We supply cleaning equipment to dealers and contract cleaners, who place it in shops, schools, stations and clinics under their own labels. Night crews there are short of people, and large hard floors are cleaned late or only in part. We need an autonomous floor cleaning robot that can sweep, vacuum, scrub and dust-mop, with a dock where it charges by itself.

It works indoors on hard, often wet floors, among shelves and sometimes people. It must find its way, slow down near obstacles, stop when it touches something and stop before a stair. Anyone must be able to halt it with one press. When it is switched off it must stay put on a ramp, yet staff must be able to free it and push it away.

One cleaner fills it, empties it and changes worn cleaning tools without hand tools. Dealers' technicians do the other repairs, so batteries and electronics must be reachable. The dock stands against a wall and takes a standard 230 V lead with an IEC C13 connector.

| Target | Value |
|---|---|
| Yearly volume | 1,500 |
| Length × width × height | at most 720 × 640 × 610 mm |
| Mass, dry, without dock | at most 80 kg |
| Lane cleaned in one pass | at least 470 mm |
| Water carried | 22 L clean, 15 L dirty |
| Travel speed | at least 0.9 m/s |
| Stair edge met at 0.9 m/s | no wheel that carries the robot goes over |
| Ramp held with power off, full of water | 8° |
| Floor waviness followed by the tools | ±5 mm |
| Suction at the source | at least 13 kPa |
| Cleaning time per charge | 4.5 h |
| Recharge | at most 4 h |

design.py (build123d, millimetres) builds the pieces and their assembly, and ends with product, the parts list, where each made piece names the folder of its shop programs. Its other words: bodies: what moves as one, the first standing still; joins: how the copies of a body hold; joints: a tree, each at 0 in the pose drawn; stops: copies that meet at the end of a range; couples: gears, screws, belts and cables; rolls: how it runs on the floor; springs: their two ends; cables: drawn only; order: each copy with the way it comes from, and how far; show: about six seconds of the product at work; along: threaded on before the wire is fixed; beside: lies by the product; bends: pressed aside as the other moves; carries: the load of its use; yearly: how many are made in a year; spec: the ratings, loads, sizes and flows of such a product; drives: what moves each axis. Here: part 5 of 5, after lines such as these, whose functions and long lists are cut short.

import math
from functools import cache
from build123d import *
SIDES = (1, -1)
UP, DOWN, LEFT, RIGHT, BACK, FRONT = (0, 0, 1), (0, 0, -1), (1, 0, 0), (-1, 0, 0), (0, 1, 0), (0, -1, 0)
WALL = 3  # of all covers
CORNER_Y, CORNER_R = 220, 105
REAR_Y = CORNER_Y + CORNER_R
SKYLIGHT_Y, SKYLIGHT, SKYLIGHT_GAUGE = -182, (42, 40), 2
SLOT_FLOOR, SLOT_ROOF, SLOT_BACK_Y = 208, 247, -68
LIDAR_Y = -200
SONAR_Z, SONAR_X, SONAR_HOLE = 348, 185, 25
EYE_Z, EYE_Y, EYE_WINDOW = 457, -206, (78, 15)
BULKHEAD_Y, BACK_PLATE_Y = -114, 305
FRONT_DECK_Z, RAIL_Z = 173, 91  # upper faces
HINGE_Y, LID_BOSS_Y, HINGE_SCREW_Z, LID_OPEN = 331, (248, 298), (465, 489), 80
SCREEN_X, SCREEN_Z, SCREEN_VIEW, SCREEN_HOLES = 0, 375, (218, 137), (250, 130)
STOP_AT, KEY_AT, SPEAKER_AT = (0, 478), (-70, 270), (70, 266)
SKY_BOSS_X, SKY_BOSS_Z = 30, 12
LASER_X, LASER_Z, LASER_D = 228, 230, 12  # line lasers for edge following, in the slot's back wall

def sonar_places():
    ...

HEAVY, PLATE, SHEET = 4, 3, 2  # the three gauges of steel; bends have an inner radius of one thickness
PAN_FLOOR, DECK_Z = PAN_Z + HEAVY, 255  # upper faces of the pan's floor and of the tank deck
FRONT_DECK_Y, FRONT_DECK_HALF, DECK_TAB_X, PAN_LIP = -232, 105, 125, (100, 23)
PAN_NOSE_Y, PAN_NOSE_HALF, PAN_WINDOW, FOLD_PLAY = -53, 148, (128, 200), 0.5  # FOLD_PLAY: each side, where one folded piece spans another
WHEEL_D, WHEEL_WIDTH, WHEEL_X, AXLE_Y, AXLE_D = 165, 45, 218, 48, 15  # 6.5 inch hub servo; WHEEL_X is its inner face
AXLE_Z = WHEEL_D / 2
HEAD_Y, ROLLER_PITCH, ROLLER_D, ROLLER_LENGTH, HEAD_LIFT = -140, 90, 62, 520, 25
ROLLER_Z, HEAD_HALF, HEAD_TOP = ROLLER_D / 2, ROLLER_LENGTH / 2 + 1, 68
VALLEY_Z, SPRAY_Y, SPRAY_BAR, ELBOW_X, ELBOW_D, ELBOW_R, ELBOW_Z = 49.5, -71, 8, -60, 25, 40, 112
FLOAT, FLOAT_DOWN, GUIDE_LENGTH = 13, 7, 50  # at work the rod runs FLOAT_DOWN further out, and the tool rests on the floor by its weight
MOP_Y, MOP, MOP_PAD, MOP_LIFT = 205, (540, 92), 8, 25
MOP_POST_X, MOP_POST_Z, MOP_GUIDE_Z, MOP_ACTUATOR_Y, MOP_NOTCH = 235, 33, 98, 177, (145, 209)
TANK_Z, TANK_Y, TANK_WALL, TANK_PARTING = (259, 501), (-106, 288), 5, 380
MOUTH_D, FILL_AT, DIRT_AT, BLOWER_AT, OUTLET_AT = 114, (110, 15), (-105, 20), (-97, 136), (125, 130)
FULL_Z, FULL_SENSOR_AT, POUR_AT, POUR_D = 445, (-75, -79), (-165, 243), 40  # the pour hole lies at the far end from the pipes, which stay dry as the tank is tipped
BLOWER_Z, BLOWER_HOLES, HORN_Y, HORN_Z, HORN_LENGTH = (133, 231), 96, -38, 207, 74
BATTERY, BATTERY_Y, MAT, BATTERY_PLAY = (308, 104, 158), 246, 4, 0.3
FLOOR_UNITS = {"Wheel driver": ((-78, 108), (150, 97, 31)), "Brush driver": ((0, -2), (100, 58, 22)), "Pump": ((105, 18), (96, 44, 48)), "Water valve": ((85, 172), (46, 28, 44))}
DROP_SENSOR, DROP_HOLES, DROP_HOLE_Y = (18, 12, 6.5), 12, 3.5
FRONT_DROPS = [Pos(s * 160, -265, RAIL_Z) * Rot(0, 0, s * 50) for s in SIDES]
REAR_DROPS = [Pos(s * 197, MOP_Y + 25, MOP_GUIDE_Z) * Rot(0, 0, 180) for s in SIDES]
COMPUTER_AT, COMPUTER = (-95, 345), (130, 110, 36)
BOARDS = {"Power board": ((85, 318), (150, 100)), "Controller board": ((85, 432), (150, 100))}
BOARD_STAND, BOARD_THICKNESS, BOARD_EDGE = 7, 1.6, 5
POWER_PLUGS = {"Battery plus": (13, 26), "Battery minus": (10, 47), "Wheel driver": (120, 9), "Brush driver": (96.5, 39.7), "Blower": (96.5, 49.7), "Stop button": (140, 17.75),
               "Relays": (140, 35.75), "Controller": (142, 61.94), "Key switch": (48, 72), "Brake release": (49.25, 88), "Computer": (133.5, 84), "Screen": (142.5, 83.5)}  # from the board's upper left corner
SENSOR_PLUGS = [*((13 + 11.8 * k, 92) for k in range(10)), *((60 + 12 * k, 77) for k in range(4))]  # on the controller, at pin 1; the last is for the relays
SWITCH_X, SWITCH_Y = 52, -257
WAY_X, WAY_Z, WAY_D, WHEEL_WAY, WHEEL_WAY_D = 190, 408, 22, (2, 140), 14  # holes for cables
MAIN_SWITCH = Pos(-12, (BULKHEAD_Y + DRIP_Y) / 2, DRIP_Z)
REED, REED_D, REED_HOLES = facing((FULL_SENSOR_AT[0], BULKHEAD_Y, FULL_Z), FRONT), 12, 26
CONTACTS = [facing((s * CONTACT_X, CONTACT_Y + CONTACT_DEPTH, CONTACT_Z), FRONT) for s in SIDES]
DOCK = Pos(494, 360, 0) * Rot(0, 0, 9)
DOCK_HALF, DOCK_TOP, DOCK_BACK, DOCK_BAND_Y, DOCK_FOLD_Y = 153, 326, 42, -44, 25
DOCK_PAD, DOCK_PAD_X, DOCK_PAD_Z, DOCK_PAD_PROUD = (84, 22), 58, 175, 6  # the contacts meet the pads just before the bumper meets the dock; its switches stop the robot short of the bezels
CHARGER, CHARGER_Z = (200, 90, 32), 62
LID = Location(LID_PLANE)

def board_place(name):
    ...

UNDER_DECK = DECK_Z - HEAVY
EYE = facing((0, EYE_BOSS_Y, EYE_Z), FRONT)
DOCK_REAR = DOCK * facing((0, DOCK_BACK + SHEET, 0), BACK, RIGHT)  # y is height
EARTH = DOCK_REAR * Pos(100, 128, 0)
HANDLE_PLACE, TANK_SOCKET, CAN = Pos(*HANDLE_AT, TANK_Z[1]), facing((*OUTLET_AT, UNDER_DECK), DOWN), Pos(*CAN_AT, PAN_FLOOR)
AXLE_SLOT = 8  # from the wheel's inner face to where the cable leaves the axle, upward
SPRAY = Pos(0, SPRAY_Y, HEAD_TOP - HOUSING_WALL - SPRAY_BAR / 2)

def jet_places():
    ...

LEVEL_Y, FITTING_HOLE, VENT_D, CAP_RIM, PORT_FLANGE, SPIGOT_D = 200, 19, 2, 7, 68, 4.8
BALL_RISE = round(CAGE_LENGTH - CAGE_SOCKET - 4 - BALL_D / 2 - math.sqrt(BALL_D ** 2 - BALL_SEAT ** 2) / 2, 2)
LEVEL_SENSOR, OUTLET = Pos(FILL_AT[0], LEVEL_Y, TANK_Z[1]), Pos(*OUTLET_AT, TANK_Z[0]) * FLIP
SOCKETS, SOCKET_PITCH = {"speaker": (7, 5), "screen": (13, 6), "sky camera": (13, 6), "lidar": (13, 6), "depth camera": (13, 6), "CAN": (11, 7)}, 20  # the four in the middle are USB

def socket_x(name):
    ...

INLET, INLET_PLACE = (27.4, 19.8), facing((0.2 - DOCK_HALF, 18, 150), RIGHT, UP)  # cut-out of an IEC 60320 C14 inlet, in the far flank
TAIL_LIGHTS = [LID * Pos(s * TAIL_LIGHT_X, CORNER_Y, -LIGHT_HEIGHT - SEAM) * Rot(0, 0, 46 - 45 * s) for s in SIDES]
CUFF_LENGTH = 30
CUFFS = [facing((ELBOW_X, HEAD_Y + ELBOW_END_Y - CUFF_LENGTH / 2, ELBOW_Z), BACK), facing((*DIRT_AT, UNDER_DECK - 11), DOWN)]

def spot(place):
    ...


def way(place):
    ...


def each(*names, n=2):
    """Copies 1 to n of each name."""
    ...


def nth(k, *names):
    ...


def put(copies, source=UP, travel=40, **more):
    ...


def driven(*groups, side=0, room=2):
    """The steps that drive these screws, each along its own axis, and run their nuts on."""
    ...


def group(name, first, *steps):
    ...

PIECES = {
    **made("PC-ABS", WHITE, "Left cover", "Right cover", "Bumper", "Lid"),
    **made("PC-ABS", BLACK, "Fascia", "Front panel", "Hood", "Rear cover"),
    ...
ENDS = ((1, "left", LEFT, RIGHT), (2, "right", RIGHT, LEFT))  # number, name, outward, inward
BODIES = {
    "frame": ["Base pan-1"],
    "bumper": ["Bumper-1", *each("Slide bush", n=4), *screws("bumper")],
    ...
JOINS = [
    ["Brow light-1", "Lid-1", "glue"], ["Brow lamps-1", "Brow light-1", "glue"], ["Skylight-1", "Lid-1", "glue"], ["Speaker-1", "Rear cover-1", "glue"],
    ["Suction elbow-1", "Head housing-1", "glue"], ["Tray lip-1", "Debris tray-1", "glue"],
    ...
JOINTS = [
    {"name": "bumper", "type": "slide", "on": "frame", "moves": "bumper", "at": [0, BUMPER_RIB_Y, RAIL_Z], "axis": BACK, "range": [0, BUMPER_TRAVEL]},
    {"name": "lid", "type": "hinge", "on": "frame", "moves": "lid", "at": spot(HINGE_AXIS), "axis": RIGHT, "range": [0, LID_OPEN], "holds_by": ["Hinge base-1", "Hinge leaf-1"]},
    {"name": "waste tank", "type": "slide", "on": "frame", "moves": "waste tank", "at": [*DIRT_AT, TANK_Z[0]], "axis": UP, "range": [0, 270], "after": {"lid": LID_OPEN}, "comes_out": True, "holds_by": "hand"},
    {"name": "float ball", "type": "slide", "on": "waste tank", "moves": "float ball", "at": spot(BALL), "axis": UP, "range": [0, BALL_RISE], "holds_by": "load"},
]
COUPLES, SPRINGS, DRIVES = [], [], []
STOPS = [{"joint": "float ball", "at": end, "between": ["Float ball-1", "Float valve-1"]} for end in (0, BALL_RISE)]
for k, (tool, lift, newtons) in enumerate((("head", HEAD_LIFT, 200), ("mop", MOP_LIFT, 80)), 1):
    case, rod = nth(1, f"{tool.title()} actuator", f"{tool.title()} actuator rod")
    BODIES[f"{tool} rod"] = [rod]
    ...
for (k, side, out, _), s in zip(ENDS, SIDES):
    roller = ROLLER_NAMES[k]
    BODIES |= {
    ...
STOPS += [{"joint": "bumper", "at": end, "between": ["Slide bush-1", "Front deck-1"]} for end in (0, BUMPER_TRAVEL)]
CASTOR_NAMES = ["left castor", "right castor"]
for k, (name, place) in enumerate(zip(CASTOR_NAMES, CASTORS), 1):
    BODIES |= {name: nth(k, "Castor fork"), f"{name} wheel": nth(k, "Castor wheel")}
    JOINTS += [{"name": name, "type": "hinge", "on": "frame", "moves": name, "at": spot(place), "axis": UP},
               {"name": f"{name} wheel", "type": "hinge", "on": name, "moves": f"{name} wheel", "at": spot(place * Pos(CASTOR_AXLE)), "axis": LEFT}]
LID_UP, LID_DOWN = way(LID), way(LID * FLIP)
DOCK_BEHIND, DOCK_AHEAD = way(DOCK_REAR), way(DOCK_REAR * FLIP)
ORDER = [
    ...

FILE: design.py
    group("lid", "Lid-1", put("Skylight-1", LID_UP, 10), put("Sky camera-1", LID_DOWN, 25), *driven("sky camera"), put("@brow", LID_DOWN, 10),
          *(put(nth(k, "Hinge base", "Hinge leaf"), LID_DOWN, 10) for k in (1, 2)), *driven("lid leaves")),
    put("@lid", UP, 60), *driven("hinges"),

    group("dock front", "Dock shell-1", *(put(nth(k, "Dock contact case", "Dock contact"), DOCK_AHEAD, 25) for k in (1, 2)), put("Mains inlet-1", way(DOCK * INLET_PLACE), 20)),
    group("dock", "Dock foot-1", put("Charger-1", DOCK_AHEAD, 20), *driven("charger"), put(each("Wall buffer", n=4), DOCK_BEHIND, 10),
          put("Earth terminal-1", DOCK_AHEAD, 10), *driven("earth"), put("@dock front", DOCK_AHEAD, 140), *driven("dock shell")),
    put("@dock", UP, 20),
]


def cable(d, *route, finish="black rubber"):
    """route: its corners; a body's name stands before the corners that move with that body."""
    corners, body, through = [], "frame", []
    for item in route:
        if isinstance(item, str):
            body = item
        else:
            corners.append((body, item.position if isinstance(item, Location) else Vector(item)))
    for k, ((here, a), (there, b)) in enumerate(zip(corners, corners[1:])):
        along, length = (b - a).normalized(), (b - a).length
        first, last = k == 0, k == len(corners) - 2
        bend = min(3 * d + 3, length * (0.9 if first or last else 0.45))
        ends = ((here, a + along * bend * (not first)), (there, b - along * bend * (not last)))
        through += [[name, [round(v, 1) for v in point], [round(v, 3) for v in along]] for name, point in ends]
    return {"d": d, "finish": finish, "through": through}


def leads(colours, *route):
    """Single wires side by side, which spread to the pins of their plug."""
    points = [item.position if isinstance(item, Location) else Vector(item) for item in route]
    lanes = [k - (len(colours) - 1) / 2 for k in range(len(colours))]
    return [cable(1.2, *(p + Vector((PIN_PITCH, 0, 0) if k in (0, 1, len(points) - 1) else (1, 0, 1)) * lane for k, p in enumerate(points)), finish=colour)
            for lane, colour in zip(lanes, colours)]


def plug(name, x, y, out=-150):
    """From a plug of a board, given from the board's upper left corner, out to the plane y = out."""
    long, wide = BOARDS[name][1]
    point = (board_place(name) * Pos(x - long / 2, wide / 2 - y, BOARD_THICKNESS)).position
    return [tuple(point), (point.X, out, point.Z)]


def power(name, out=-156):
    return plug("Power board", *POWER_PLUGS[name], out)


def lug(name):
    """From the ring lug on one of the power board's studs, toward the main switch."""
    x, y, z = power(name)[0]
    return [(x - 6, y - 8, z), (MAIN_SWITCH.position.X, y - 8, z)]


def control(x, y, out=-146):
    return plug("Controller board", x, y, out)


def sensor(k, out=-146, pins=3):
    """From one of the controller's sensor plugs."""
    x, y = SENSOR_PLUGS[k]
    return control(x + PIN_PITCH * (pins - 1) / 2, y, out)


def port(name, out=-158):
    """From one of the sockets on top of the computer."""
    x, top = COMPUTER_AT[0] + socket_x(name), COMPUTER_AT[1] + COMPUTER[1] / 2
    high = top + 18 + 4 * list(SOCKETS).index(name)
    return [(x, BULKHEAD_Y - 14, top - 8), (x, BULKHEAD_Y - 14, high), (x, out, high)]


def tower(x, y, low):
    """Down through the tower behind the lidar, and rearward under the deck."""
    return [(x, y - 17, DECK_Z + 40), (x, y, DECK_Z + 16), (x, y, low), (x, SLOT_BACK_Y + 10, low)]


def flank_way(s, lane, to_y=None):
    """Through a grommet of the bulkhead and along the tanks, to to_y or round to the back plate."""
    turn = math.radians(72 * lane)
    x, z, level = s * (WAY_X + 5.2 * math.cos(turn)), WAY_Z + 5.2 * math.sin(turn), WAY_Z - 12 + 6 * lane
    route = [(x, BULKHEAD_Y - 22, z), (x, BULKHEAD_Y + 9, z), (s * 222, -85, level), (s * 235, -48, level)]
    return route + ([(s * 236, to_y, level)] if to_y else [(s * 236, 252, level), (s * 198, 296, level), (s * 150, 315, level)])


def under_lid(s, *start):
    """From the lid's nose to its hinge, and down behind the back plate in a slack loop."""
    return ["lid", *(LID * Pos(p) for p in (*start, (s * 12, -100, 30), (s * 12, 200, 24), (s * 125, 228, 14), (s * 140, 275, 2))), "frame", (s * 142, 315, 510), (s * 142, 315, 440)]


RED, BLUE, GREY = "#b02020 rubber", "#2060c0 plastic", "#707478 rubber"
DRIVER_ROW, BRUSH_ROW, SOCKET = (63.5, PAN_FLOOR + 23), (-27, PAN_FLOOR + 14), (90, BATTERY_Y - BATTERY[1] / 2 - 8, PAN_FLOOR + MAT + BATTERY[2] - 30)  # y and z of the drivers' terminals; x, y and z of the battery's socket
TWO_POLE, THREE_POLE, PIN_PITCH = (RED, "black rubber"), (GREY, "black rubber", RED), 2.5  # JST XH
VALVE_Z = PAN_FLOOR + 14
VALVE_X, VALVE_Y, PUMP_X, PUMP_Y = *FLOOR_UNITS["Water valve"][0], FLOOR_UNITS["Pump"][0][0] - 34, FLOOR_UNITS["Pump"][0][1]  # PUMP_X: its spigots
BLOWER_LEADS = (BLOWER_AT[1] - 42, BLOWER_Z[0] + 20)  # y and z, on the motor's front
# Rails
#   25.6 V battery, 60 A fuse in the pack: 10 mm2 through the 50 A main switch under the lid to the power board's studs. The charge contacts reach the pack's charge port (15 A), dead until mated.
#   WHEELS, 30 A fuse, through relays K1 and K2 in series: wheel driver, 16 A at rating and limited to 30; each hub motor's phases, encoder and brake share one cable out of its axle.
#   TOOLS, through relay K3. BRUSHES, 15 A fuse: brush driver, 8 A (both roller motors with their Hall sensors). BLOWER, 15 A fuse: 10 A.
#     The stop button's two contacts feed the coils, and the controller switches them: K1 closes first and charges the drivers through resistors.
#     The controller reads the rail behind each relay, and after a stop or a welded contact it waits for a reset.
#   LIFTS, from TOOLS, 5 A fuse: the controller's bridges for both actuators, and its switches for pump and valve.
#   LOGIC, 25.6 V 5 A, through the key switch at RUN: controller, lights, relay coils and the 12 V converter.
#   RELEASE, 25.6 V 1 A, through the key switch at PUSH: it frees both brakes with all else off, so that the robot can be rolled. The pack keeps a reserve for it.
#   12 V 5 A from the power board, 3.4 A in use: computer and screen. USB 5 V from the computer: lidar, both cameras; its amplifier drives the speaker.
#   5 V 1 A from the controller: three sonars, two line lasers, four drop sensors. Its inputs also read both bumper switches, the clean tank's level switch
#     and the reed switch, which opens when the waste tank is full or missing.
#   The cables are drawn without their ties, and those with several cores as one; each ends in a keyed plug or a ring lug
#   CAN joins computer, controller and both drivers. The lifts lock themselves; the wheels' brakes fall in when WHEELS drops.
#   Lidar, camera and sonars slow the robot to 0.15 m/s near anything in its way. If it touches, the bumper's switches stop the wheels, and its rail and the side covers take the rest of the blow.
CABLES = [
    cable(7, MAIN_SWITCH * Pos(0, -8, -42), MAIN_SWITCH * Pos(0, -8, -90), (-12, -178, 345), *tower(40.5, -153, 226), (40.5, 30, 226), (100, 90, 215), (SOCKET[0], 140, SOCKET[2]), SOCKET, finish=RED),
    cable(7, *lug("Battery plus"), MAIN_SWITCH * Pos(0, 8, -75), MAIN_SWITCH * Pos(0, 8, -42), finish=RED),
    cable(7, *lug("Battery minus"), (-12, -168, 321), *tower(47.6, -151, 222), (47.6, 15, 222), (SOCKET[0] - 10, 80, 222), (SOCKET[0] - 10, 140, SOCKET[2]), (SOCKET[0] - 10, *SOCKET[1:])),
    cable(8, *power("Wheel driver", -166), *tower(56, -153, 212), (56, -35, 212), (-30, DRIVER_ROW[0], 170), (-30, *DRIVER_ROW), finish=RED),
    cable(3, *power("Brake release", -150), *tower(-59, -141, 232), (-78, DRIVER_ROW[0], 190), (-78, *DRIVER_ROW), finish=RED),
    cable(4, *power("Relays", -148), (150, -152, 385), *sensor(13, -148, 4)[::-1], finish=GREY),
    cable(6, *power("Brush driver"), *tower(49, -141.5, 236), (14, BRUSH_ROW[0], 200), (14, *BRUSH_ROW), finish=RED),
    cable(6, *power("Blower"), *tower(41, -141.5, 236), (0, 10, 236), (-50, 50, 215), (BLOWER_AT[0], 52, BLOWER_LEADS[1]), (BLOWER_AT[0], *BLOWER_LEADS), finish=RED),
    cable(5, *power("Controller", -160), (30, -166, 440), *control(8, 20, -160)[::-1], finish=RED),
    cable(4, *power("Computer", -162), (0, -168, 300), (-10, -132, 310), (COMPUTER_AT[0] + COMPUTER[0] / 2, -132, 310), finish=RED),
    cable(4, *power("Screen"), (185, -145, 340), *flank_way(1, 0), (SCREEN_X + 118, 315, WAY_Z - 12), finish=RED),
    cable(4, *power("Stop button"), *flank_way(1, 1)[:-1], (165, 303, 440), (130, 297, STOP_AT[1]), (STOP_AT[0] + 20, 293, STOP_AT[1]), (STOP_AT[0], REAR_Y - 28, STOP_AT[1])),
    cable(4, *power("Key switch", -172), (-150, -165, 330), *flank_way(-1, 0)[:-1], (-170, 298, 330), (-130, 297, KEY_AT[1]), (KEY_AT[0] - 20, 293, KEY_AT[1]), (KEY_AT[0], REAR_Y - 28, KEY_AT[1])),
    *(cable(4, p * Pos(0, -13, -2), p * Pos(0, -30, -2), (s * 48, FRONT_DECK_Y - 11, 136), (s * 48, -205, 136), (44 + 3 * s, -170, 158), (44 + 3 * s, -60, 158), (110 + 3 * s, 60, 190),
            (SOCKET[0] + 12, 150, SOCKET[2] + 4 * s), (SOCKET[0] + 12, SOCKET[1], SOCKET[2] + 4 * s), finish=finish) for s, p, finish in zip(SIDES, CONTACTS, TWO_POLE)),

    *(cable(6, f"{side} slider", *((s * (WHEEL_X - AXLE_SLOT), AXLE_Y, z) for z in (AXLE_Z + 6, WHEEL_WAY[1])), "frame", (s * (WHEEL_X - AXLE_SLOT), *WHEEL_WAY), (s * 135, *WHEEL_WAY),
            (s * 135, 48, WHEEL_WAY[1]), *way_on, (x, *DRIVER_ROW))
      for s, side, x, way_on in ((1, "left", -46, [(10, 45, 140), (-46, DRIVER_ROW[0], 140)]), (-1, "right", -122, [(-122, DRIVER_ROW[0], 125)]))),
    cable(6, "head", (HEAD_HALF - 112, HEAD_Y, 82), (134, HEAD_Y, 82), (134, -90, 92), (110, -70, 125), "frame", (26, BRUSH_ROW[0], 135), (26, *BRUSH_ROW)),
    cable(6, "head", (112 - HEAD_HALF, HEAD_Y, 82), (-134, HEAD_Y, 82), (-134, -88, 80), (-24, -88, 80), (-24, -75, 125), "frame", (-26, BRUSH_ROW[0], 135), (-26, *BRUSH_ROW)),
    cable(3, *control(39, 7, -150), (59, -157, 380), *tower(59, -146, 200)[:3], (14, HEAD_Y, 200)),
    cable(3, *control(57, 7, -152), (30, -160, 380), *tower(-59, -146, 243), (0, 20, 243), (0, 130, 243), (0, 145, 215), (0, MOP_ACTUATOR_Y - 14, 215)),
    cable(3, *control(77, 7, -154), (80, -160, 380), *tower(55, -141, 244), (130, -20, 230), (145, PUMP_Y, 170), (145, PUMP_Y, 117)),
    cable(3, *control(93, 7, -154), (86, -160, 380), *tower(59, -141, 244), (130, 0, 240), (110, 110, 180), (VALVE_X + 6, VALVE_Y, 150), (VALVE_X + 6, VALVE_Y, 118)),

    cable(3, *control(143, 30.5, -160), (60, -168, 430), *port("CAN")[::-1], finish=GREY),
    cable(3, *control(143, 44.5, -158), (0, -164, 340), *tower(-55, -141, 238), (-62, DRIVER_ROW[0], 200), (-62, *DRIVER_ROW), finish=GREY),
    cable(3, *control(143, 58.5, -156), (0, -161, 335), *tower(-51, -141, 238), (-14, BRUSH_ROW[0], 200), (-14, *BRUSH_ROW), finish=GREY),
    cable(3, *control(143, 71, -154), (0, -158, 330), *tower(-47, -141, 243), (-20, 10, 243), (-60, 55, 222), (BLOWER_AT[0], 62, BLOWER_LEADS[1] - 9), (BLOWER_AT[0], BLOWER_LEADS[0], BLOWER_LEADS[1] - 9), finish=GREY),
    *(cable(3, *sensor(k, -160), p * Pos(0, 0, -34), p * Pos(0, 0, -18), finish=GREY) for k, p in enumerate(sonar_places()) if k),
    cable(3, *sensor(0, -165), (-140, -160, SONAR_Z + 10), sonar_places()[0] * Pos(0, 0, -27), sonar_places()[0] * Pos(0, 0, -18), finish=GREY),
    *(cable(3, *sensor(3 + k, -152), *tower(-43 + 4 * k, -141, 195)[:3], (s * 33, -90, 190), (s * 33, -90, 160), (s * 33, -205, 145), (s * 33, FRONT_DECK_Y - 12, 140), (s * 70, FRONT_DECK_Y - 10, 115),
            (s * 125, FRONT_DECK_Y - 14, RAIL_Z + 4), p * Pos(0, 18, 4), p * Pos(0, DROP_SENSOR[1] / 2, 4), finish=GREY) for k, (s, p) in enumerate(zip(SIDES, FRONT_DROPS))),
    *(cable(3, *sensor(10 + k, -150), *tower(-41 - 18 * k, -153, 228), (s * 140, -10, 228), (s * 150, 60, 215), (s * 153, PAN_WINDOW[0] - 25, 180), (s * 197, PAN_WINDOW[0] - 15, 185), (s * 197, 180, 185),
            p * Pos(0, 30, 4), p * Pos(0, DROP_SENSOR[1] / 2, 4), finish=GREY) for k, (s, p) in enumerate(zip(SIDES, REAR_DROPS))),
    *leads(TWO_POLE, *sensor(12, -152, 2), (20, -168, FULL_Z), REED * Pos(0, 0, 36), REED * Pos(0, 0, 14)),
    *(wire for k, s in enumerate(SIDES) for wire in leads(THREE_POLE, *sensor(5 + k, -154), *tower(-55 + 4 * k, -146, 232), (s * 185, -48, LASER_Z), (s * 200, -26, LASER_Z), (s * LASER_X, -26, LASER_Z), (s * LASER_X, SLOT_BACK_Y + 22, LASER_Z))),
    *(wire for k, s in enumerate(SIDES) for wire in leads(TWO_POLE, *sensor(7 + k, -156, 2), *tower(-45 + 4 * k, -146, 195)[:3], (s * 26, -90, 190), (s * 26, -90, 158), (s * 26, -205, 140), (s * 26, SWITCH_Y + 13, 130), (s * SWITCH_X, SWITCH_Y + 14, 112),
            (s * SWITCH_X, SWITCH_Y + 5.5, RAIL_Z + 4))),
    cable(2.5, *sensor(9, pins=2), *flank_way(1, 2, LEVEL_Y), (234, LEVEL_Y, TANK_Z[1] + 5), LEVEL_SENSOR * Pos(12, 0, 3.5), finish=GREY),
    cable(4, *port("lidar"), (-50, -160, 330), *tower(-50, -153, 190)[:3], (-21, LIDAR_Y + 21, 190), finish=GREY),
    cable(4, *port("depth camera", -164), (-20, -164, EYE_Z), EYE * Pos(-20, 0, -10), finish=GREY),
    cable(5, *port("screen", -146), *flank_way(-1, 1), (SCREEN_X - 118, 315, WAY_Z - 6), finish=GREY),
    *leads(TWO_POLE, *port("speaker", -150), *flank_way(-1, 2)[:-1], (-175, 298, 330), (-130, 301, 290), (SPEAKER_AT[0], 296, 290), (SPEAKER_AT[0], 296, SPEAKER_AT[1]), (SPEAKER_AT[0], REAR_Y - WALL - 12, SPEAKER_AT[1])),
    cable(3, *under_lid(-1, (-15, SKYLIGHT_Y, SKY_BOSS_Z - 5), (-50, SKYLIGHT_Y + 20, 4)), "frame", *flank_way(-1, 4)[::-1], *port("sky camera", -154)[::-1], finish=GREY),
    cable(2.5, *under_lid(1, (150, -203, -9), (140, -180, 6)), "frame", *flank_way(1, 4)[::-1], *control(109, 7)[::-1]),
    *(cable(2.5, *control(125, 7, -150 + 4 * s), *(() if s > 0 else [(100, -165, 425), (-150, -160, 440)]), *flank_way(s, 3, 200), (s * 234, 203, 507), p * Pos(0, 0, 4) * Rot(0, 0, 44 - 41 * s) * Pos(CORNER_R - 5, 0, 0))
      for s, p in zip(SIDES, TAIL_LIGHTS)),

    cable(30, "head", CUFFS[0] * Pos(0, 0, CUFF_LENGTH), (ELBOW_X, -20, ELBOW_Z), "frame", (*DIRT_AT, 150), CUFFS[1] * Pos(0, 0, CUFF_LENGTH), finish=GREY),  # suction hose, 25 bore
    cable(6.5, TANK_SOCKET * Pos(0, 0, 30), (*OUTLET_AT, 170), (140, VALVE_Y - 14, 135), (140, VALVE_Y, VALVE_Z), (VALVE_X + 20, VALVE_Y, VALVE_Z), finish=BLUE),  # water, 4 bore
    cable(6.5, (VALVE_X - 20, VALVE_Y, VALVE_Z), (32, VALVE_Y, VALVE_Z), (32, VALVE_Y, 135), (108, 145, 140), (112, 70, 165), (PUMP_X, PUMP_Y + 9, 165), (PUMP_X, PUMP_Y + 9, 126), finish=BLUE),
    cable(6.5, (PUMP_X, PUMP_Y - 9, 126), (PUMP_X, PUMP_Y - 9, 160), (0, -20, 150), "head", (0, SPRAY_Y, 125), (0, SPRAY_Y, HEAD_TOP + 4), finish=BLUE),

    cable(6, *(DOCK * INLET_PLACE * Pos(-4, 0, z) for z in (-14, -65)), DOCK_REAR * Pos(85, CHARGER_Z + CHARGER[1] / 2, -22)),  # mains with earth
    cable(3, *(DOCK * INLET_PLACE * Pos(7, 0, z) for z in (-14.5, -32)), EARTH * Pos(0, 45, -14), EARTH * Pos(0, 13, -SHEET - 2), finish="#8cc020 rubber"),  # earth of the back plate
    *(cable(4, *(DOCK_REAR * Pos(p) for p in ((s * DOCK_PAD_X, CHARGER_Z + CHARGER[1] / 2, -18), (s * DOCK_PAD_X, DOCK_PAD_Z, -30), (s * DOCK_PAD_X, DOCK_PAD_Z, DOCK_BAND_Y - DOCK_BACK + 19))), finish=finish)
      for s, finish in zip(SIDES, TWO_POLE)),
]

product = {
    "name": "Four-mode floor cleaning robot with charging dock",
    "yearly": 1500,
    "pieces": PIECES,
    "bodies": BODIES,
    "joins": JOINS,
    "joints": JOINTS,
    "stops": STOPS,
    "couples": COUPLES,
    "springs": SPRINGS,
    "bends": [[lever, "Bumper-1"] for lever in each("Switch lever")],
    "drives": DRIVES,
    "rolls": {"along": FRONT, "wheels": [*([f"{side} wheel", f"Tyre-{k}"] for k, side, *_ in ENDS), *([f"{name} wheel", f"Castor wheel-{k}"] for k, name in enumerate(CASTOR_NAMES, 1)),
                                         *([f"{side} omni wheel", f"Omni wheel-{k}"] for k, side, *_ in ENDS)]},
    "cables": CABLES,
    "order": ORDER,
    "beside": ["Dock foot-1"],
    "carries": [{"on": ["Clean tank-1"], "newtons": 220}, {"on": ["Waste tank-1"], "newtons": 150}],
    "show": [
        {"move": {"head lift": HEAD_LIFT, "mop lift": MOP_LIFT}, "seconds": 0.8},
        {"light": True, "seconds": 0.3},
        {"move": {"head lift": 0, "mop lift": 0}, "seconds": 0.6},
        {"move": {"head lift": -FLOAT_DOWN, "mop lift": -FLOAT_DOWN, "head float.slide": FLOAT_DOWN, "mop float.slide": FLOAT_DOWN}, "seconds": 0.2},
        {"move": {"roll": 450, "nylon roller": -2160, "microfibre roller": -1440}, "seconds": 2.5, "steady": True},  # both sweep forward: floor, scraper, spray, floor
        {"move": {"lid": LID_OPEN}, "seconds": 1},
        {"move": {"waste tank": 200}, "seconds": 1},
    ],
    "spec": {"grams": 74000, "volts": 25.6, "run_hours": 4.5,
             "flows": [{"of": "water", "bar": 1, "in": [0, SPRAY_Y, HEAD_TOP + 8], "out": spot(SPRAY * jet_places()[0] * Pos(0, 0, -0.5)), "bore": 0.5},
                       {"of": "air", "in": [*DIRT_AT, UNDER_DECK - 20], "out": [*BLOWER_AT, UNDER_DECK - 20], "open": {"float ball": 0}, "shut": {"float ball": BALL_RISE}, "bore": 15}]},
}
